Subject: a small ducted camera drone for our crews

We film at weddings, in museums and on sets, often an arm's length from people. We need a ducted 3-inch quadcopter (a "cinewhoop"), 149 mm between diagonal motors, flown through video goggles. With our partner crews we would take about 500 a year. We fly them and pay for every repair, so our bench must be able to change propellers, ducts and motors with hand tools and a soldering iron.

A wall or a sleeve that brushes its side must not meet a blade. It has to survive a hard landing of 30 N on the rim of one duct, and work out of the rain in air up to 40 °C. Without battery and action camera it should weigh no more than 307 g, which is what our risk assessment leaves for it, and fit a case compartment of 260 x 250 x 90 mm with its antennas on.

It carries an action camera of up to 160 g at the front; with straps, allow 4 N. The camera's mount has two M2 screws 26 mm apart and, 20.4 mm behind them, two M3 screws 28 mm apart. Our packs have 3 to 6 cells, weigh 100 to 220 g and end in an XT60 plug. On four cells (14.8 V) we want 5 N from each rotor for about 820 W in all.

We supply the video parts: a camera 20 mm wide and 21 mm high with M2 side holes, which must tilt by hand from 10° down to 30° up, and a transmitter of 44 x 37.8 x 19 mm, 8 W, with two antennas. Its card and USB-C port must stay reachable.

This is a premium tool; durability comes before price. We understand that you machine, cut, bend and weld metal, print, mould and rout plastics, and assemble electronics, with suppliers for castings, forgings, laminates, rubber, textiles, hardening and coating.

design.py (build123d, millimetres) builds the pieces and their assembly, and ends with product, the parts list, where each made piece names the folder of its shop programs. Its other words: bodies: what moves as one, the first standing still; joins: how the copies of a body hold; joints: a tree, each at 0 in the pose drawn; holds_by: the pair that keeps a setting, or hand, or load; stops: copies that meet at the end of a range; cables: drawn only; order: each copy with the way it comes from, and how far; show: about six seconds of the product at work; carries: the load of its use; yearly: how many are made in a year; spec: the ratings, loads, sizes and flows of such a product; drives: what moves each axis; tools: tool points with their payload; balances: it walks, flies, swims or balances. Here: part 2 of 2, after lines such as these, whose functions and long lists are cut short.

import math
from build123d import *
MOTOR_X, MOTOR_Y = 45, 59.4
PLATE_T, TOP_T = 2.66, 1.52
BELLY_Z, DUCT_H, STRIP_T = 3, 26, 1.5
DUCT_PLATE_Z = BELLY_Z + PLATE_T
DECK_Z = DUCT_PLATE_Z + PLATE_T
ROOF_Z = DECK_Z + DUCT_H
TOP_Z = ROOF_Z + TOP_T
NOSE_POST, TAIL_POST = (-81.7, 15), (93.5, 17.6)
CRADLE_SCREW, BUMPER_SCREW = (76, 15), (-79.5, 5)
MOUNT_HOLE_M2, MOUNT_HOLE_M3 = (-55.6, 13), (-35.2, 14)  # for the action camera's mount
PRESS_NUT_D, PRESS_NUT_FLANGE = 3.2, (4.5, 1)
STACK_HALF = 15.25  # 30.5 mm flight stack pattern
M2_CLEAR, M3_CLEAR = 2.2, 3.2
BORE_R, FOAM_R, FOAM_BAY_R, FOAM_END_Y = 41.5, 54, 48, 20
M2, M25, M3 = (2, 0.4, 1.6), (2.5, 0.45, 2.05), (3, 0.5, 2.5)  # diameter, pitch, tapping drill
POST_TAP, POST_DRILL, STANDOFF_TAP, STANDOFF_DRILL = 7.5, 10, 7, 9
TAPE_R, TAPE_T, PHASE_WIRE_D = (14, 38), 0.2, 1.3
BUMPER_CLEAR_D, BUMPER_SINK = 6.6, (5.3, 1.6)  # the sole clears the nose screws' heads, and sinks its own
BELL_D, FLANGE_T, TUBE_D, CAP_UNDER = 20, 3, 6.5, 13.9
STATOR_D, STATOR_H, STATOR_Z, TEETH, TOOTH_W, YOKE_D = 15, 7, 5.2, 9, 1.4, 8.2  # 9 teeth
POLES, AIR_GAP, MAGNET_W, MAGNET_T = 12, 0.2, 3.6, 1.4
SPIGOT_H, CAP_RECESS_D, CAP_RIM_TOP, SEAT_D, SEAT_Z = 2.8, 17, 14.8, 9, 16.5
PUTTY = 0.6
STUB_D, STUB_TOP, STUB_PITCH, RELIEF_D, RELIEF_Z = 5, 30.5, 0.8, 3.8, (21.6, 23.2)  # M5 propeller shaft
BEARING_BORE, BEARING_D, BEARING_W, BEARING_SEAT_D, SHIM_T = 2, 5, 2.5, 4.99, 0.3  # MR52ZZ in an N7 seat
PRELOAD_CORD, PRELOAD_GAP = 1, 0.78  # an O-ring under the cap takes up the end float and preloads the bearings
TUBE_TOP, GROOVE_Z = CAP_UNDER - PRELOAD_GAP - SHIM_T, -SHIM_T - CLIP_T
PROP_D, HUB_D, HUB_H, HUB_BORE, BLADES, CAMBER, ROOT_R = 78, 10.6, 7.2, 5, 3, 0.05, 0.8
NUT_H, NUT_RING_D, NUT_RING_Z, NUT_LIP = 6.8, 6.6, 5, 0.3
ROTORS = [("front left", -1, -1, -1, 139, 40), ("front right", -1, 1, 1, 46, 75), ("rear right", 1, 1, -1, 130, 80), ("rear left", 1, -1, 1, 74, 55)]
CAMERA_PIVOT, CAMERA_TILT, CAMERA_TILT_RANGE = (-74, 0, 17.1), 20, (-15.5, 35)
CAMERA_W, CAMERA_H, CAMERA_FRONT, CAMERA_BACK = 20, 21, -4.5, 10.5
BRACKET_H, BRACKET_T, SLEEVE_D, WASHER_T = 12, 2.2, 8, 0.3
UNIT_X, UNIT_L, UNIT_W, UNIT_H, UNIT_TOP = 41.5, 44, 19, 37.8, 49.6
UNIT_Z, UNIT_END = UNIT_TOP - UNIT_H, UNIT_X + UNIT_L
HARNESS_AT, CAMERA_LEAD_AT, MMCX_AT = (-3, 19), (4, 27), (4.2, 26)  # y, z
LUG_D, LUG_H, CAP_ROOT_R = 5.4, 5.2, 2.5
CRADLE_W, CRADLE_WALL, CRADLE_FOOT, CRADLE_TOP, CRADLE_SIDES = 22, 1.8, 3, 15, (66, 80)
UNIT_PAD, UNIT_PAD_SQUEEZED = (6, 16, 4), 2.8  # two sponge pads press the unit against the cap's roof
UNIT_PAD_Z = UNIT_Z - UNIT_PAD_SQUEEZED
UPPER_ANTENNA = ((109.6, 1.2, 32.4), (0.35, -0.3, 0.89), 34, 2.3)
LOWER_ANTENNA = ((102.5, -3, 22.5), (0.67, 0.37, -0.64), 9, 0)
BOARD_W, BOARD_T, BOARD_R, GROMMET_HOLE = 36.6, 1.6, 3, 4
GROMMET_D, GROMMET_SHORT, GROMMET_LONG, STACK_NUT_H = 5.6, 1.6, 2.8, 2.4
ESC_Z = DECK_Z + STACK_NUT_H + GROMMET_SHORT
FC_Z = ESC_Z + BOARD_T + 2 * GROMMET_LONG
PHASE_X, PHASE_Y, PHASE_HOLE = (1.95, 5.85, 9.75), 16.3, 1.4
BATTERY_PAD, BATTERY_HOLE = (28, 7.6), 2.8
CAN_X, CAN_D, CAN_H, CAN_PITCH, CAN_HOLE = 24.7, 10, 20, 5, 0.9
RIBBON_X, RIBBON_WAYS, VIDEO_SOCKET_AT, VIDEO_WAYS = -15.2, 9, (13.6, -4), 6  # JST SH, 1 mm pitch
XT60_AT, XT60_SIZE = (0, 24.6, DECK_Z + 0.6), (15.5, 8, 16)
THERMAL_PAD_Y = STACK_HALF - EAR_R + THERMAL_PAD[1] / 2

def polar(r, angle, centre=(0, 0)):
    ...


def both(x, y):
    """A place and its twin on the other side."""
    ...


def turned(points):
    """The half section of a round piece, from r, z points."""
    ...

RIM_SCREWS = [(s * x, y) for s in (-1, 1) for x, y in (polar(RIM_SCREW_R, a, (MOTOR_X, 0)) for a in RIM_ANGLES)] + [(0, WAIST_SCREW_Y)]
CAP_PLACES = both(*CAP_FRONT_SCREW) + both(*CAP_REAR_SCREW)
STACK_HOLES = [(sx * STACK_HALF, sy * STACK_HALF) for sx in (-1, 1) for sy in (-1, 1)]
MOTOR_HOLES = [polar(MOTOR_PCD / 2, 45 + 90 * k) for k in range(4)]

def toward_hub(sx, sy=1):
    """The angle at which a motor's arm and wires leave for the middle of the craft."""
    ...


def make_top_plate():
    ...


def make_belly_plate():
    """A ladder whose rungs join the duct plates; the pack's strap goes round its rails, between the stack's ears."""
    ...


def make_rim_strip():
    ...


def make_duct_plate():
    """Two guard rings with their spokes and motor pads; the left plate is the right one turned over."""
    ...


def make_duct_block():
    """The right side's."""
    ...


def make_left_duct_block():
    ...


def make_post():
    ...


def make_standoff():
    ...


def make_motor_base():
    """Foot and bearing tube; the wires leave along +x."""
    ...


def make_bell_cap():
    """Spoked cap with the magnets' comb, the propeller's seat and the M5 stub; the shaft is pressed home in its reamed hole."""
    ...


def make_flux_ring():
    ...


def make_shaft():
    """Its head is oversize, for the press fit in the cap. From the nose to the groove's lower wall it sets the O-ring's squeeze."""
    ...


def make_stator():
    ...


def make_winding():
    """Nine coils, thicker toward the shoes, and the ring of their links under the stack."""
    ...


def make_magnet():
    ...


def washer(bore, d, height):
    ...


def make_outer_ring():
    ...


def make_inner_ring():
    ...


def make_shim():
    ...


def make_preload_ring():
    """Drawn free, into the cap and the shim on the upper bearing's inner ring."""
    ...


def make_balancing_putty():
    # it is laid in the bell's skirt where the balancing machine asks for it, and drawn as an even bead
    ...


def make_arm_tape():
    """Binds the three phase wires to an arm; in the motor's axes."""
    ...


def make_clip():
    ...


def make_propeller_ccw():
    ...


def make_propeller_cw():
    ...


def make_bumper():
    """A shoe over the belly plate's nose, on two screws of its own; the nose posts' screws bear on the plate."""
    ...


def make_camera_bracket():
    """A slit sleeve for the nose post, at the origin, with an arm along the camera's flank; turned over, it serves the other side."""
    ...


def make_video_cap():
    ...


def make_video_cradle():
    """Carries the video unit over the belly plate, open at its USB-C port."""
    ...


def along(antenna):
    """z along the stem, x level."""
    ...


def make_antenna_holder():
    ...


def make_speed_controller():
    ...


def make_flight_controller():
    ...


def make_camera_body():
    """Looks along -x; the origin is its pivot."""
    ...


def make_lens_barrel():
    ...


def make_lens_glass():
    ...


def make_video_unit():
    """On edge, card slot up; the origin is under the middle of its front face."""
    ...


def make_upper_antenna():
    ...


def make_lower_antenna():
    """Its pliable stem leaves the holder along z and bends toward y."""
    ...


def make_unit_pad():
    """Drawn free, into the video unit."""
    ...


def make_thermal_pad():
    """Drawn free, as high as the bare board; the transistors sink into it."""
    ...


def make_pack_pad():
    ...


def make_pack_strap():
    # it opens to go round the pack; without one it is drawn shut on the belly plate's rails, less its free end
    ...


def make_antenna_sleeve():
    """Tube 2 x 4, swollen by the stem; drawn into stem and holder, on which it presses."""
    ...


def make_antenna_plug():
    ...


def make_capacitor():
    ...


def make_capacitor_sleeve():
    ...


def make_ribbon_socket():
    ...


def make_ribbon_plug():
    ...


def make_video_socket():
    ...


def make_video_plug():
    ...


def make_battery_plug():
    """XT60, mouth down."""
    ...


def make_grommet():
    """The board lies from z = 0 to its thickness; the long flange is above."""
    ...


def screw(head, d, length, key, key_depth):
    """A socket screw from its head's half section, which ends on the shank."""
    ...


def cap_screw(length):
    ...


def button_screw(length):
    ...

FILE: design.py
def make_bumper_screw():
    return screw([(0.95, 1.4), (1.6, 1.05), (2.15, 0.56), (2.35, 0.21), (2.35, 0), (1.25, 0)], M25[0], 4, 1.5, 0.9)


def make_camera_washer():
    return washer(M2_CLEAR, 5, WASHER_T)


def nut(flats, height, d, z=0):
    """Returns a chamfered hexagon with its bore, as a part of its own."""
    with BuildPart() as hexagon:
        with BuildSketch(Plane.XY.offset(z)):
            RegularPolygon(flats / 2, 6, major_radius=False)
        extrude(amount=height)
        r, c = flats / 2, flats * 0.06
        revolve(turned([(d / 2, z), (r, z), (r + 1.5 * c, z + c), (r + 1.5 * c, z + height - c), (r, z + height), (d / 2, z + height)]), Axis.Z, mode=Mode.INTERSECT)
    return hexagon.part


def make_stack_nut():
    return nut(5.5, STACK_NUT_H, 3)


def make_lock_nut():
    with BuildPart() as part:
        add(make_stack_nut())
        revolve(turned([(1.5, STACK_NUT_H), (2.6, STACK_NUT_H), (2.6, 3.6), (2.2, 4), (1.5, 4)]), Axis.Z)
    return part.part


def make_cradle_nut():
    with BuildPart() as part:
        add(nut(4, 1.6, 2))
        revolve(turned([(1, 1.6), (1.9, 1.6), (1.6, 2.2), (1, 2.2)]), Axis.Z)
    return part.part


def make_press_nut():
    """Its shank stands on z = 0, in the plate."""  # the knurl, 0.2 over the hole, is drawn plain
    r, t = PRESS_NUT_FLANGE[0] / 2, PRESS_NUT_FLANGE[1]
    with BuildPart() as part:
        revolve(turned([(1, -t), (r, -t), (r, 0), (PRESS_NUT_D / 2, 0), (PRESS_NUT_D / 2, TOP_T - 0.2), (1, TOP_T - 0.2)]), Axis.Z)
    return part.part


def make_propeller_nut():
    with BuildPart() as part:
        add(nut(8, 3.6, STUB_D, 0.9))
        revolve(turned([(2.5, 0), (5.6, 0), (5.6, 0.7), (3.9, 1.5), (3.9, NUT_H - 0.6), (3.5, NUT_H), (NUT_RING_D / 2 - NUT_LIP, NUT_H),
                        (NUT_RING_D / 2 - NUT_LIP, NUT_H - NUT_LIP), (NUT_RING_D / 2, NUT_H - NUT_LIP), (NUT_RING_D / 2, NUT_RING_Z), (2.5, NUT_RING_Z)]), Axis.Z)
    return part.part


def make_nut_ring():
    """The lock nut's nylon insert, under its rolled lip."""
    return washer(STUB_D, NUT_RING_D, NUT_H - NUT_RING_Z - NUT_LIP)


# ================================================================ places
def under(x, y, z):
    """For a screw that goes in from below."""
    return Location((x, y, z), (180, 0, 0))


MOTORS = [Location((sx * MOTOR_X, sy * MOTOR_Y, DECK_Z), (0, 0, toward_hub(sx, sy))) for _, sx, sy, *_ in ROTORS]
BELLS = [Location((sx * MOTOR_X, sy * MOTOR_Y, DECK_Z), (0, 0, spoke)) for _, sx, sy, _, _, spoke in ROTORS]
PROPELLERS = [Location((sx * MOTOR_X, sy * MOTOR_Y, DECK_Z + SEAT_Z), (0, 0, blade)) for _, sx, sy, _, blade, _ in ROTORS]
RIM_PLACES = [(x, side * (MOTOR_Y + y)) for side in (1, -1) for x, y in RIM_SCREWS]
POST_PLACES = both(*NOSE_POST) + both(*TAIL_POST)
CAMERA = Location(CAMERA_PIVOT, (0, CAMERA_TILT, 0))
CAMERA_CLAMPS = [CAMERA * Location((0, s * (CAMERA_W / 2 + BRACKET_T), 0), (-90 * s, 0, 0)) for s in (1, -1)]
RIBBON_SOCKETS = [Location((RIBBON_X, 0, ESC_Z + BOARD_T)), Location((RIBBON_X, 0, FC_Z + BOARD_T))]
VIDEO_SOCKET = Location((*VIDEO_SOCKET_AT, FC_Z + BOARD_T + 2.125), (0, 90, 0)) * Location((0, 0, -1.45))
MOUTH = Location((-2.125, 0, 1.45))

if __name__ == "__main__":
    duct_plate, strip, post, standoff = make_duct_plate(), make_rim_strip(), make_post(), make_standoff()
    base, cap, ring, shaft, stator, winding = make_motor_base(), make_bell_cap(), make_flux_ring(), make_shaft(), make_stator(), make_winding()
    magnet, outer, inner, shim, clip = make_magnet(), make_outer_ring(), make_inner_ring(), make_shim(), make_clip()
    ccw, cw, propeller_nut, bracket = make_propeller_ccw(), make_propeller_cw(), make_propeller_nut(), make_camera_bracket()
    grommet, stack_nut, lock_nut, antenna_sleeve = make_grommet(), make_stack_nut(), make_lock_nut(), make_antenna_sleeve()
    ribbon_socket, ribbon_plug, video_plug, antenna_plug = make_ribbon_socket(), make_ribbon_plug(), make_video_plug(), make_antenna_plug()
    m2x6, m2x8, m2x10, cradle_nut, press_nut = cap_screw(6), cap_screw(8), cap_screw(10), make_cradle_nut(), make_press_nut()
    m3x6, m3x10, m3x25, bumper_screw, camera_washer = button_screw(6), button_screw(10), button_screw(25), make_bumper_screw(), make_camera_washer()
    preload_ring, putty, tape, nut_ring = make_preload_ring(), make_balancing_putty(), make_arm_tape(), make_nut_ring()
    unit_pad, pack_pad, thermal_pad, seats = make_unit_pad(), make_pack_pad(), make_thermal_pad(), (0, TUBE_TOP - BEARING_W)
    assembly = Compound(children=[
        Location((0, 0, BELLY_Z)) * make_belly_plate(),  # Belly plate-1
        Location((0, MOTOR_Y, DUCT_PLATE_Z)) * duct_plate,  # Duct plate-1
        under(0, -MOTOR_Y, DECK_Z) * duct_plate,  # Duct plate-2
        Location((0, MOTOR_Y, DECK_Z)) * make_duct_block(),  # Duct block-1
        Location((0, -MOTOR_Y, DECK_Z)) * make_left_duct_block(),  # Left duct block-1
        Location((0, MOTOR_Y, ROOF_Z)) * strip,  # Rim strip-1
        Location((0, -MOTOR_Y, ROOF_Z), (0, 0, 180)) * strip,  # Rim strip-2
        Location((0, 0, ROOF_Z)) * make_top_plate(),  # Top plate-1
        *[Location((x, y, DECK_Z)) * post for x, y in POST_PLACES],  # Post
        *[Location((x, y, DECK_Z)) * standoff for x, y in RIM_PLACES],  # Standoff
        *[Location((x, y, ROOF_Z + STRIP_T)) * m2x6 for x, y in RIM_PLACES],  # Rim screw
        *[under(x, y, DUCT_PLATE_Z) * m2x6 for x, y in RIM_PLACES],  # Ring screw
        *[under(x, y, BELLY_Z) * m2x10 for x, y in both(*CRADLE_SCREW)],  # Cradle screw
        *[Location((x, y, DUCT_PLATE_Z + CRADLE_FOOT)) * cradle_nut for x, y in both(*CRADLE_SCREW)],  # Cradle nut
        *[Location((x, y, TOP_Z + LUG_H)) * m2x8 for x, y in CAP_PLACES],  # Cap screw
        *[Location((x, y, ROOF_Z)) * press_nut for x, y in CAP_PLACES],  # Press nut
        *[Location((x, y, TOP_Z)) * m3x6 for x, y in POST_PLACES],  # Top screw
        *[under(x, y, BELLY_Z) * m3x10 for x, y in both(*NOSE_POST)],  # Nose screw
        *[under(x, y, BELLY_Z) * m3x10 for x, y in both(*TAIL_POST)],  # Tail screw
        Location() * make_bumper(),  # Bumper-1
        *[under(x, y, BUMPER_SINK[1]) * bumper_screw for x, y in both(*BUMPER_SCREW)],  # Bumper screw
        *[Location((s * STACK_HALF, 0, 0)) * pack_pad for s in (-1, 1)],  # Pack pad
        Location((0, 0, BELLY_Z + PLATE_T / 2)) * make_pack_strap(),  # Pack strap-1
        *[m * base for m in MOTORS],  # Motor base
        *[m * stator for m in MOTORS],  # Stator
        *[m * winding for m in MOTORS],  # Winding
        *[m * Location((0, 0, z)) * outer for m in MOTORS for z in seats],  # Bearing outer ring
        *[m * Location((0, 0, z)) * inner for m in MOTORS for z in seats],  # Bearing inner ring
        *[m * under(x, y, -PLATE_T) * m2x6 for m in MOTORS for x, y in MOTOR_HOLES],  # Motor screw
        *[m * tape for m in MOTORS],  # Arm tape
        *[b * cap for b in BELLS],  # Bell cap
        *[b * ring for b in BELLS],  # Flux ring
        *[b * Rotation(0, 0, 360 * k / POLES) * Location((STATOR_D / 2 + AIR_GAP, 0, STATOR_Z)) * magnet for b in BELLS for k in range(POLES)],  # Magnet
        *[b * shaft for b in BELLS],  # Shaft
        *[b * Location((0, 0, STATOR_Z - PUTTY)) * putty for b in BELLS],  # Balancing putty
        *[b * Location((0, 0, CAP_UNDER - PRELOAD_GAP / 2)) * preload_ring for b in BELLS],  # Preload ring
        *[b * Location((0, 0, -SHIM_T)) * shim for b in BELLS],  # Shim
        *[b * Location((0, 0, TUBE_TOP)) * shim for b in BELLS],  # Shim
        *[m * Location((0, 0, GROOVE_Z)) * clip for m in MOTORS],  # Shaft clip
        *[p * cw for p in PROPELLERS[0::2]],  # Propeller CW
        *[p * ccw for p in PROPELLERS[1::2]],  # Propeller CCW
        *[p * Location((0, 0, HUB_H)) * propeller_nut for p in PROPELLERS],  # Propeller nut
        *[p * Location((0, 0, HUB_H + NUT_RING_Z)) * nut_ring for p in PROPELLERS],  # Nut ring
        *[under(x, y, BELLY_Z) * m3x25 for x, y in STACK_HOLES],  # Stack screw
        *[Location((x, y, DECK_Z)) * stack_nut for x, y in STACK_HOLES],  # Stack nut
        *[Location((x, y, DECK_Z)) * thermal_pad for x, y in both(0, THERMAL_PAD_Y)],  # Thermal pad
        Location((0, 0, ESC_Z)) * make_speed_controller(),  # Speed controller-1
        Location((0, 0, FC_Z)) * make_flight_controller(),  # Flight controller-1
        *[Location((x, y, ESC_Z)) * grommet for x, y in STACK_HOLES],  # Grommet
        *[under(x, y, FC_Z + BOARD_T) * grommet for x, y in STACK_HOLES],  # Grommet
        *[Location((x, y, FC_Z + BOARD_T + GROMMET_SHORT)) * lock_nut for x, y in STACK_HOLES],  # Lock nut
        Location((CAN_X, 0, ESC_Z + BOARD_T)) * make_capacitor(),  # Capacitor-1
        Location((CAN_X, 0, ESC_Z + BOARD_T)) * make_capacitor_sleeve(),  # Capacitor sleeve-1
        *[s * ribbon_socket for s in RIBBON_SOCKETS],  # Ribbon socket
        *[s * MOUTH * ribbon_plug for s in RIBBON_SOCKETS],  # Ribbon plug
        VIDEO_SOCKET * make_video_socket(),  # Video socket-1
        VIDEO_SOCKET * MOUTH * video_plug,  # Video plug-1
        Location((UNIT_X, *HARNESS_AT)) * video_plug,  # Video plug-2
        Location(XT60_AT) * make_battery_plug(),  # Battery plug-1
        Location((*NOSE_POST, DECK_Z)) * bracket,  # Camera bracket-1
        under(NOSE_POST[0], -NOSE_POST[1], DECK_Z + BRACKET_H) * bracket,  # Camera bracket-2
        CAMERA * make_camera_body(),  # Camera-1
        CAMERA * make_lens_barrel(),  # Lens barrel-1
        CAMERA * make_lens_glass(),  # Lens glass-1
        *[p * camera_washer for p in CAMERA_CLAMPS],  # Camera washer
        *[p * Location((0, 0, WASHER_T)) * m2x6 for p in CAMERA_CLAMPS],  # Camera screw
        Location() * make_video_cradle(),  # Video cradle-1
        *[Location((x, 0, UNIT_PAD_Z)) * unit_pad for x in (UNIT_X + 1 + UNIT_PAD[0] / 2, UNIT_END - 1 - UNIT_PAD[0] / 2)],  # Unit pad
        Location((UNIT_X, 0, UNIT_Z)) * make_video_unit(),  # Video unit-1
        Location() * make_video_cap(),  # Video cap-1
        Location() * make_antenna_holder(),  # Antenna holder-1
        along(UPPER_ANTENNA).location * make_upper_antenna(),  # Upper antenna-1
        along(LOWER_ANTENNA).location * make_lower_antenna(),  # Lower antenna-1
        *[along(a).offset(a[3]).location * antenna_sleeve for a in (UPPER_ANTENNA, LOWER_ANTENNA)],  # Antenna sleeve
        *[Location((UNIT_END, s * MMCX_AT[0], MMCX_AT[1]), (0, 90, 0)) * antenna_plug for s in (1, -1)],  # Antenna plug
    ])


# ================================================================ product
def copies(piece, first, last=None):
    return [f"{piece}-{n}" for n in range(first, (last or first) + 1)]


def made(name, material, finish, **more):
    return {name: {"folder": name.lower().replace(" ", "_"), "material": material, "finish": finish, **more}}


def thread(male, d, pitch, start, end):
    return {"male": male, "d": d, "pitch": pitch, "from": list(start), "to": list(end)}


def tapped_ends(d, pitch, depth):
    return [thread(False, d, pitch, (0, 0, 0), (0, 0, depth)), thread(False, d, pitch, (0, 0, DUCT_H), (0, 0, DUCT_H - depth))]


def tapped_through(place, size, t):
    return [thread(False, *size[:2], (x, y, 0), (x, y, t)) for x, y in both(*place)]


def put(names, way=None, travel=40, **more):
    return {"put": [names] if isinstance(names, str) else names, **({"from": list(way), "travel": travel} if way else {}), **more}


def at(place, x, y, z):
    return list((place * Location((x, y, z))).position)


UP, DOWN, FORE, AFT = (0, 0, 1), (0, 0, -1), (-1, 0, 0), (1, 0, 0)
PLATE, STRIP = "aluminium 7075-T6", "phenolic laminate"
TPU, WARM_TPU = "PETG", "ASA"
FOAM_GREY, RED, BLACK_ANODISED = "#5c595e plastic", "#ec3a38 plastic", "#26272b anodised"
STATOR_UNIT, BEARING_UNIT = "wound motor stator 1507, 9 teeth, 2700 rpm/V, 25 V 15 A", "ball bearing MR52ZZ 2x5x2.5"
CAMERA_UNIT, CAN_UNIT = "digital FPV camera 20 x 21, with coaxial lead", "electrolytic capacitor 470 uF 35 V low ESR, 10 x 20"
NUT_UNIT = "flanged nylon-insert lock nut M5, aluminium"
FASTENERS = {"Rim screw": "ISO4762 M2x6", "Motor screw": "ISO4762 M2x6", "Ring screw": "ISO4762 M2x6", "Cradle screw": "ISO4762 M2x10",
             "Cap screw": "ISO4762 M2x8", "Camera screw": "ISO4762 M2x6", "Camera washer": "ISO7089 M2", "Top screw": "ISO7380 M3x6", "Tail screw": "ISO7380 M3x10",
             "Stack screw": "ISO7380 M3x25", "Nose screw": "ISO7380 M3x10", "Bumper screw": "ISO7380 M2.5x4",
             "Cradle nut": "ISO10511 M2", "Stack nut": "ISO4032 M3", "Lock nut": "ISO10511 M3"}


def rotor_copies(n):
    propeller = f"Propeller {'CW' if n % 2 else 'CCW'}-{(n + 1) // 2}"
    return [f"Bell cap-{n}", f"Flux ring-{n}", f"Shaft-{n}", f"Shaft clip-{n}", propeller, f"Propeller nut-{n}", *copies("Magnet", POLES * (n - 1) + 1, POLES * n),
            f"Nut ring-{n}", f"Balancing putty-{n}", f"Preload ring-{n}", f"Shim-{n}", f"Shim-{n + 4}", *copies("Bearing inner ring", 2 * n - 1, 2 * n)]


def motor_joins(n):
    return [[f"Stator-{n}", f"Motor base-{n}", "glue"], [f"Flux ring-{n}", f"Bell cap-{n}", "glue"], [f"Shaft-{n}", f"Bell cap-{n}", "press"],
            [f"Shaft clip-{n}", f"Shaft-{n}", "snap"], [f"Balancing putty-{n}", f"Flux ring-{n}", "glue"], [f"Arm tape-{n}", f"Duct plate-{1 if ROTORS[n - 1][2] > 0 else 2}", "glue"],
            *[[m, f"Flux ring-{n}", "glue"] for m in copies("Magnet", POLES * (n - 1) + 1, POLES * n)],
            *[[b, f"Motor base-{n}", "press"] for b in copies("Bearing outer ring", 2 * n - 1, 2 * n)],
            # the shaft (h5) is a push fit in the inner rings, so that the bell comes off once its clip is out
            *[[b, f"Shaft-{n}", "press"] for b in copies("Bearing inner ring", 2 * n - 1, 2 * n)]]


def motor_steps(n):
    _, sx, sy, *_ = ROTORS[n - 1]
    bell = [put(f"Bell cap-{n}"), put(f"Shaft-{n}", DOWN, 25), put(f"Flux ring-{n}", DOWN, 25), put(copies("Magnet", POLES * (n - 1) + 1, POLES * n), DOWN, 25),
            put(f"Balancing putty-{n}", in_place="poured"),  # on the balancing machine, to G6.3
            put(f"Preload ring-{n}", DOWN, 25), put(f"Shim-{n + 4}", DOWN, 25)]
    return [{"group": f"bell {n}", "steps": bell},
            {"group": f"motor {n}", "steps": [
                put(f"Motor base-{n}"), put([f"Bearing outer ring-{2 * n - 1}", f"Bearing inner ring-{2 * n - 1}"], DOWN, 10),
                put([f"Bearing outer ring-{2 * n}", f"Bearing inner ring-{2 * n}"], UP, 10), put([f"Stator-{n}", f"Winding-{n}"], UP, 15),
                put(f"@bell {n}", UP, 25), put(f"Shim-{n}", DOWN, 10),
                put(f"Shaft clip-{n}", (*polar(-1, toward_hub(sx, sy)), 0), 15)]},
            put(f"@motor {n}", UP), put(copies("Motor screw", 4 * n - 3, 4 * n), DOWN, 15), put(f"Arm tape-{n}", in_place="wound")]


def phase_wire(motor, sx, sy, k):
    """From the winding, down the base's notch, along the arm, under the foam and up through its hole in the speed controller."""
    side, lying, bend = sx * sy * (k - 1) * 1.4, 0.8, 3.3
    leave, pad = Vector(at(motor, FOAM_BAY_R, side - sx * sy, lying)), Vector(sx * PHASE_X[k], sy * PHASE_Y, DECK_Z + lying + bend)
    way = Vector(pad.X - leave.X, pad.Y - leave.Y).normalized()
    fall = [at(motor, 6.3 + bend + x, side * 0.8, lying + bend + z) for x, z in (polar(bend, a) for a in (180, 225, 270))]
    rise = [pad + way * (x - bend) + Vector(0, 0, z) for x, z in (polar(bend, a) for a in (-90, -45, 0))]
    return lead(PHASE_WIRE_D, "black rubber", [*fall, *[at(motor, r, side, lying) for r in (14, 25, 36)], at(motor, 43, side - sx * sy * 0.2, lying), leave,
                                     rise[0] - way * 1.5, *rise], DOWN, UP)


def lead(d, finish, points, start, end, body="frame"):
    return {"d": d, "finish": finish, "through": [[body, list(points[0]), list(start)], *[["frame", list(p)] for p in points[1:-1]], ["frame", list(points[-1]), list(end)]]}


def ribbon_wire(y, colour):
    """A loop ahead of the boards, long enough to pull either plug."""
    low, high, x = ESC_Z + BOARD_T + 1.45, FC_Z + BOARD_T + 1.45, RIBBON_X - 2.125 - 1.6
    loop = [polar((high - low) / 2, a, (x - 4.5, (low + high) / 2)) for a in (270, 225, 180, 135, 90)]
    return lead(0.7, f"{colour} rubber", [(u, y, z) for u, z in [(x, low), *loop, (x, high)]], FORE, AFT)


XT60_TOP = XT60_AT[2] + XT60_SIZE[2]
WIRE_COLOURS = ["red", "red", "black", "black", "white", "white", "white", "white", "yellow"]

product = {
    "name": "Ducted 3-inch cinewhoop quadcopter",
    "yearly": 500,
    "pieces": {
        **made("Belly plate", PLATE, BLACK_ANODISED, threads=tapped_through(BUMPER_SCREW, M25, PLATE_T)), **made("Duct plate", PLATE, "#4a494e anodised"),
        **made("Top plate", PLATE, "#6a6b71 anodised", threads=tapped_through(MOUNT_HOLE_M2, M2, TOP_T) + tapped_through(MOUNT_HOLE_M3, M3, TOP_T)),
        **made("Rim strip", STRIP, "#6a6b71 plastic"), **made("Duct block", "foam", FOAM_GREY), **made("Left duct block", "foam", FOAM_GREY),
        **made("Post", "aluminium 6061-T6", BLACK_ANODISED, threads=tapped_ends(*M3[:2], POST_TAP)),
        **made("Standoff", "aluminium 6061-T6", BLACK_ANODISED, threads=tapped_ends(*M2[:2], STANDOFF_TAP)),
        **made("Motor base", "aluminium 7075-T6", BLACK_ANODISED), **made("Bell cap", "aluminium 7075-T6", BLACK_ANODISED),
        **made("Flux ring", "mild steel S235", "blackened steel"), **made("Shaft", "stainless steel 420", "stainless steel"),
        **made("Propeller CW", "PC", "#272733 plastic"), **made("Propeller CCW", "PC", "#272733 plastic"),  # smoked and half clear
        **made("Bumper", TPU, RED), **made("Camera bracket", WARM_TPU, RED), **made("Video cap", WARM_TPU, RED), **made("Video cradle", WARM_TPU, RED),
        **made("Antenna holder", TPU, RED),
        **made("Speed controller", "FR4", "black plastic"), **made("Flight controller", "FR4", "black plastic"),
        "Stator": {"bought": STATOR_UNIT, "material": "electrical steel M270-35A", "finish": "#4d6b52 paint", "grams": 4},
        "Winding": {"bought": STATOR_UNIT, "material": "copper", "finish": "copper", "grams": 2.2},
        "Magnet": {"bought": "NdFeB block magnet N52H 7 x 3.6 x 1.4", "finish": "nickel", "grams": 0.26},
        "Bearing outer ring": {"bought": BEARING_UNIT, "finish": "steel", "grams": 0.12},
        "Bearing inner ring": {"bought": BEARING_UNIT, "finish": "steel", "grams": 0.07},
        "Shim": {"bought": "shim washer 2 x 3.5 x 0.3", "material": "brass C260", "finish": "brass", "grams": 0.01},
        "Shaft clip": {"bought": "DIN6799 1.5"},
        "Preload ring": {"bought": "ORING 2x1", "material": "silicone", "finish": "#d42a2a rubber"},
        "Balancing putty": {"bought": "epoxy balancing putty", "finish": "#3f6fb5 plastic", "grams": 0.03},
        "Arm tape": {"bought": "cloth tape, self-adhesive, 24 wide", "material": "fabric", "finish": "#34333a rubber", "grams": 0.1},
        "Unit pad": {"bought": "soft silicone sponge strip 6 x 4, self-adhesive, 16 long", "material": "foam", "finish": "black rubber", "grams": 0.1},
        "Pack pad": {"bought": "anti-slip rubber pad 22 x 8 x 3, self-adhesive", "material": "rubber", "finish": "black rubber", "grams": 0.6},
        "Thermal pad": {"bought": "soft silicone thermal pad 6 W/mK, 22 x 4 x 4, self-adhesive", "material": "silicone", "finish": "#55565c rubber", "grams": 1.1},
        "Pack strap": {"bought": "hook-and-loop strap, 16 wide", "material": "fabric", "finish": "black rubber", "grams": 2},
        "Nut ring": {"bought": NUT_UNIT, "material": "PA6", "finish": "#9fb0c0 plastic", "grams": 0.03},
        "Propeller nut": {"bought": NUT_UNIT, "material": "aluminium 6061-T6", "finish": BLACK_ANODISED, "grams": 0.7,
                          "threads": [thread(False, STUB_D, STUB_PITCH, (0, 0, 0), (0, 0, NUT_RING_Z))]},
        **{name: {"bought": size, "finish": "nickel"} for name, size in FASTENERS.items()},
        "Press nut": {"bought": "knurled press nut M2 for 1.5 mm plate", "material": "stainless steel 304", "finish": "steel", "grams": 0.16,
                      "threads": [thread(False, 2, 0.4, (0, 0, -PRESS_NUT_FLANGE[1]), (0, 0, TOP_T - 0.2))]},
        "Grommet": {"bought": "damping grommet M3 for a 4 mm hole", "material": "silicone", "finish": "#d42a2a rubber", "grams": 0.12},
        "Capacitor": {"bought": CAN_UNIT, "finish": "aluminium", "grams": 2.4},
        "Capacitor sleeve": {"bought": CAN_UNIT, "finish": "black plastic", "grams": 0.1},
        "Ribbon socket": {"bought": "JST SH socket SM09B-SRSS", "finish": "#e6e0d0 plastic", "grams": 0.15},
        "Ribbon plug": {"bought": "JST SH plug SHR-09V", "finish": "white plastic", "grams": 0.1},
        "Video socket": {"bought": "JST SH socket BM06B-SRSS", "finish": "#e6e0d0 plastic", "grams": 0.12},
        "Video plug": {"bought": "JST SH plug SHR-06V", "finish": "white plastic", "grams": 0.1},
        "Battery plug": {"bought": "XT60 battery plug, male, 60 A", "finish": "black plastic", "grams": 3.4},
        "Camera": {"bought": CAMERA_UNIT, "finish": "#c4c7c8 paint", "grams": 5,
                   "threads": [thread(False, 2, 0.4, (0, s * CAMERA_W / 2, 0), (0, s * (CAMERA_W / 2 - 4), 0)) for s in (1, -1)]},
        "Lens barrel": {"bought": CAMERA_UNIT, "finish": "#34363e paint", "grams": 2.4},
        "Lens glass": {"bought": CAMERA_UNIT, "material": "glass", "finish": "#9ea2b0 plastic", "grams": 0.8},  # coated, clear glass
        "Video unit": {"bought": "digital video transmitter 5.8 GHz, 7.4 to 17.6 V, 8 W, microSD and USB-C", "finish": "#b9babb paint", "grams": 37.6},
        # both antennas are one model, whose stem bends into its lead; each is drawn as far as its holder
        "Upper antenna": {"bought": "antenna 5.8 GHz LHCP with MMCX lead, upper", "finish": "#3c3e44 plastic", "grams": 3.4},
        "Lower antenna": {"bought": "antenna 5.8 GHz LHCP with MMCX lead, lower", "finish": "#3c3e44 plastic", "grams": 3.4},
        "Antenna sleeve": {"bought": "silicone tube 2 x 4, 6 long", "material": "silicone", "finish": "#d42a2a rubber", "grams": 0.05},
        "Antenna plug": {"bought": "MMCX plug, straight", "finish": "brass", "grams": 0.3},
    },
    "bodies": {"frame": [], **{f"{r[0]} rotor": rotor_copies(n) for n, r in enumerate(ROTORS, 1)},
               "camera": ["Camera-1", "Lens barrel-1", "Lens glass-1", *copies("Camera screw", 1, 2), *copies("Camera washer", 1, 2)]},
    "joins": [*[j for n in range(1, 5) for j in motor_joins(n)],
              *[[n, "Top plate-1", "press"] for n in copies("Press nut", 1, 4)],
              ["Capacitor-1", "Speed controller-1", "solder"], ["Ribbon socket-1", "Speed controller-1", "solder"],
              ["Ribbon socket-2", "Flight controller-1", "solder"], ["Video socket-1", "Flight controller-1", "solder"],
              # the JST plugs hold by their friction locks and the MMCX plugs by snap rings, and come out by hand
              ["Ribbon plug-1", "Ribbon socket-1", "press"], ["Ribbon plug-2", "Ribbon socket-2", "press"],
              ["Video plug-1", "Video socket-1", "press"], ["Video plug-2", "Video unit-1", "press"],
              ["Antenna plug-1", "Video unit-1", "press"], ["Antenna plug-2", "Video unit-1", "press"],
              # push fits: each slit sleeve springs open by 0.1, and slides on its post with about 20 N
              ["Camera bracket-1", "Post-1", "press"], ["Camera bracket-2", "Post-2", "press"], *[["Antenna holder-1", p, "press"] for p in copies("Post", 3, 4)],
              *[[p, "Video cradle-1", "glue"] for p in copies("Unit pad", 1, 2)], *[[p, "Belly plate-1", "glue"] for p in copies("Pack pad", 1, 2)],
              ["Pack strap-1", "Belly plate-1", "tie"], *[[f"Thermal pad-{n}", f"Duct plate-{n}", "glue"] for n in (1, 2)],
              ["Upper antenna-1", "Antenna sleeve-1", "press"], ["Lower antenna-1", "Antenna sleeve-2", "press"],
              *[[s, "Antenna holder-1", "press"] for s in copies("Antenna sleeve", 1, 2)]],
    "joints": [*[{"name": name, "type": "hinge", "on": "frame", "moves": f"{name} rotor", "at": [sx * MOTOR_X, sy * MOTOR_Y, DECK_Z + STATOR_Z], "axis": [0, 0, hand]}
                 for name, sx, sy, hand, *_ in ROTORS],
               {"name": "camera tilt", "type": "hinge", "on": "frame", "moves": "camera", "at": list(CAMERA_PIVOT), "axis": [0, 1, 0],
                "range": [a - CAMERA_TILT for a in CAMERA_TILT_RANGE], "holds_by": ["Camera screw-1", "Camera bracket-1"]}],
    "stops": [{"joint": "camera tilt", "at": a - CAMERA_TILT, "between": [copy, "Belly plate-1"]} for a, copy in zip(CAMERA_TILT_RANGE, ("Lens barrel-1", "Camera-1"))],
    "drives": [{"joint": r[0], "by": [f"Stator-{n}", f"Flux ring-{n}"], "rated": 0.028, "peak": 0.049, "speed": 2700 * 14.8 * 6, "brake": False} for n, r in enumerate(ROTORS, 1)],
    "tools": [{"on": "Top plate-1", "at": [-MOTOR_X, 0, TOP_Z], "payload_kg": 0.16}],
    "balances": True,

    # Rails
    #   VBAT 11.1 to 25.2 V, 33 A running and 56 A in bursts: pack -> XT60 -> 14 AWG leads -> speed controller, with the 470 uF capacitor and a 26 V suppressor.
    # Its transistors stand 60 V and the converters 36 V, the motors' path has no fuse; a 2 A fuse guards the ribbon.
    #     A shunt in the return measures the current: the four controllers cut back above 56 A, and stop a motor that stalls; the flight controller reads volts and amperes
    #     On five and six cells their output is limited to 80% and 67%, the four-cell level
    #     Two thermal pads lead the bridges' heat into the duct plates, whose arms lie in the propellers' wash
    #   8 V and 3.3 V, 0.1 A: buck and regulator on the speed controller, for its four gate drivers and four controllers
    #   9 V 1 A: buck on the flight controller -> video harness -> video unit -> coaxial lead -> camera
    #   5 V 0.6 A: buck on the flight controller, for an added receiver
    #   3.3 V 0.3 A: regulator fed from 5 V or from USB, each through a diode, for processor, two gyroscopes and Bluetooth
    # Each motor: a six-transistor bridge of the speed controller -> three 22 AWG phase wires; position by back-EMF on the same wires, no encoder or brake
    # Ribbon: VBAT and ground, two wires each, four motor signals and the current. Harness: 9 V, ground, serial pair, signal ground, control link
    # Stop: the radio disarms through the control link, loss of the link cuts the motors, and the XT60 is pulled to isolate
    "cables": [
        *[phase_wire(m, r[1], r[2], k) for m, r in zip(MOTORS, ROTORS) for k in range(3)],
        lead(3.5, "#e03538 rubber", [(BATTERY_PAD[0], -BATTERY_PAD[1], ESC_Z + BOARD_T), (29, -7.2, 24), (31.6, -4.4, 34), (29, -3.5, 42.5), (20, -1, 47), (9, 4, 48),
                                     (0, 11, 46), (-3.4, 19.6, 41), (-3.6, 24, 32), (-3.6, XT60_AT[1], XT60_TOP)], UP, DOWN),
        lead(3.5, "black rubber", [(*BATTERY_PAD, ESC_Z + BOARD_T), (29, 7.2, 24), (31.8, 4, 34), (29, 2.6, 42), (21, 3.6, 46), (12, 7.5, 47),
                                   (4.8, 13.5, 45), (2, 20.6, 40), (2.8, 24.2, 32), (3.6, XT60_AT[1], XT60_TOP)], UP, DOWN),
        *[ribbon_wire((RIBBON_WAYS - 1) / 2 - k, colour) for k, colour in enumerate(WIRE_COLOURS)],
        # the harness is six loose wires, drawn as one bundle
        lead(2, "black rubber", [(*VIDEO_SOCKET_AT, FC_Z + BOARD_T + 5.85), (15.3, -5.6, 31.2), (20, -10, 32.4), (25.4, -12.2, 28.7), (31, -10.8, 22.5), (35, -5.2, 19.2), (UNIT_X - 1.6, *HARNESS_AT)], UP, AFT),
        # the camera's lead ends in a flat plug under a cover of the video unit, which isn't drawn
        lead(2, "black rubber", [at(CAMERA, CAMERA_BACK, 0, 0), (-54, 2, 10.5), (-42, 5, 13), (-30, 7, 24), (-17, 6, 29.5), (0, 3, 30), (15, 8, 30), (25, 11.6, 29.5), (32, 9.6, 28), (37, 5.4, 27.2),
                                 (UNIT_X, *CAMERA_LEAD_AT)], Vector(*polar(1, -CAMERA_TILT)[:1], 0, polar(1, -CAMERA_TILT)[1]), AFT, "camera"),
        lead(1.8, "black rubber", [UPPER_ANTENNA[0], (104, 3.6, 26.5), (UNIT_END + 5, MMCX_AT[0], MMCX_AT[1])], -Vector(UPPER_ANTENNA[1]), FORE),
        lead(1.8, "black rubber", [LOWER_ANTENNA[0], (97, -5, 26.4), (UNIT_END + 5, -MMCX_AT[0], MMCX_AT[1])], -Vector(LOWER_ANTENNA[1]), FORE),
    ],
    "order": [
        put("Belly plate-1"), put(copies("Duct plate", 1, 2), UP, 15),
        *[step for n in range(1, 5) for step in (put(f"Stack screw-{n}", DOWN), put(f"Stack nut-{n}", UP, 25))],
        put("Video cradle-1", UP, 20), put(copies("Cradle screw", 1, 2), DOWN, 15), put(copies("Cradle nut", 1, 2), UP, 15), put(copies("Unit pad", 1, 2), UP, 15),
        put(copies("Post", 1, 4), UP), put(copies("Nose screw", 1, 2) + copies("Tail screw", 1, 2), DOWN, 20),
        put("Bumper-1", DOWN, 15), put(copies("Bumper screw", 1, 2), DOWN, 15), put(copies("Pack pad", 1, 2), DOWN, 10), put("Pack strap-1", in_place="threaded"),
        put(copies("Standoff", 1, 14), UP), put(copies("Ring screw", 1, 14), DOWN, 20),
        *[s for n in range(1, 5) for s in motor_steps(n)],
        {"group": "speed controller", "steps": [put("Speed controller-1"), put("Ribbon socket-1", UP, 10), put(["Capacitor-1", "Capacitor sleeve-1"], UP, 10),
                                                put(copies("Grommet", 1, 4), UP, 10), put("Ribbon plug-1", FORE, 10)]},
        put(copies("Thermal pad", 1, 2), UP, 25), put("@speed controller", UP),
        {"group": "flight controller", "steps": [put("Flight controller-1"), put(["Ribbon socket-2", "Video socket-1"], UP, 10), put(copies("Grommet", 5, 8), DOWN, 10)]},
        put("@flight controller", UP), put(copies("Lock nut", 1, 4), UP, 15), put("Ribbon plug-2", FORE, 10), put("Video plug-1", UP, 10),
        {"group": "camera", "steps": [put(["Camera-1", "Lens barrel-1", "Lens glass-1"]), put("Camera bracket-1", (0, 1, 0), 10), put("Camera bracket-2", (0, -1, 0), 10),
                                      *[put(f"Camera {name}-{n}", (0, s, 0), 10) for n, s in ((1, 1), (2, -1)) for name in ("washer", "screw")]]},
        put("@camera", UP),
        {"group": "video unit", "steps": [put("Video unit-1"), put("Video plug-2", FORE, 10)]},
        put("@video unit", UP, 50), put("Antenna holder-1", UP, 50),
        *[step for n, name, (_, way, *_) in ((1, "Upper", UPPER_ANTENNA), (2, "Lower", LOWER_ANTENNA)) for step in (
            {"group": f"antenna {n}", "steps": [put(f"{name} antenna-1"), put(f"Antenna sleeve-{n}", -Vector(way), 15)]}, put(f"@antenna {n}", way, 20))],
        # each plug comes on its antenna's lead and passes through the holder ahead of the stem
        {"put": copies("Antenna plug", 1, 2), "path": [[3.5, 0, 0], [0, 0, 40]]},
        put(["Duct block-1", "Left duct block-1"], UP), put(copies("Rim strip", 1, 2), UP, 15), put(copies("Rim screw", 1, 14), UP, 15),
        {"group": "top plate", "steps": [put("Top plate-1"), put(copies("Press nut", 1, 4), DOWN, 10)]},
        put("@top plate", UP, 25), put("Battery plug-1", UP),  # the plug is fed up through the plate's window, then tucked into the bay
        put(copies("Top screw", 1, 4), UP, 15), put("Video cap-1", UP, 25), put(copies("Cap screw", 1, 4), UP, 25),
        put(copies("Propeller CW", 1, 2) + copies("Propeller CCW", 1, 2), UP, 25),
        *[put([f"Propeller nut-{n}", f"Nut ring-{n}"], UP, 15) for n in range(1, 5)],
    ],
    "show": [{"move": {"camera tilt": -CAMERA_TILT}, "seconds": 0.8}, {"move": {"camera tilt": CAMERA_TILT_RANGE[1] - CAMERA_TILT}, "seconds": 1},
             {"move": {r[0]: 360 for r in ROTORS}, "seconds": 1.2, "steady": True},
             {"move": {**{r[0]: 3240 for r in ROTORS}, "camera tilt": 0}, "seconds": 3, "steady": True}],
    "carries": [{"on": ["Top plate-1"], "newtons": 4}, {"on": ["Belly plate-1"], "newtons": 2.2}],  # action camera and what is strapped on with it; the largest pack
    "spec": {"grams": 307, "volts": 14.8, "watts": 820,  # at full throttle
             "loads": [*[{"on": f"Bell cap-{n}", "newtons": 5, "way": UP, "at": at(b, 0, 0, SEAT_Z)} for n, b in enumerate(BELLS, 1)],  # full thrust
                       {"on": "Duct plate-1", "newtons": 30, "way": UP, "at": [*RIM_PLACES[1], DUCT_PLATE_Z]}]},  # a hard landing on one rim
}
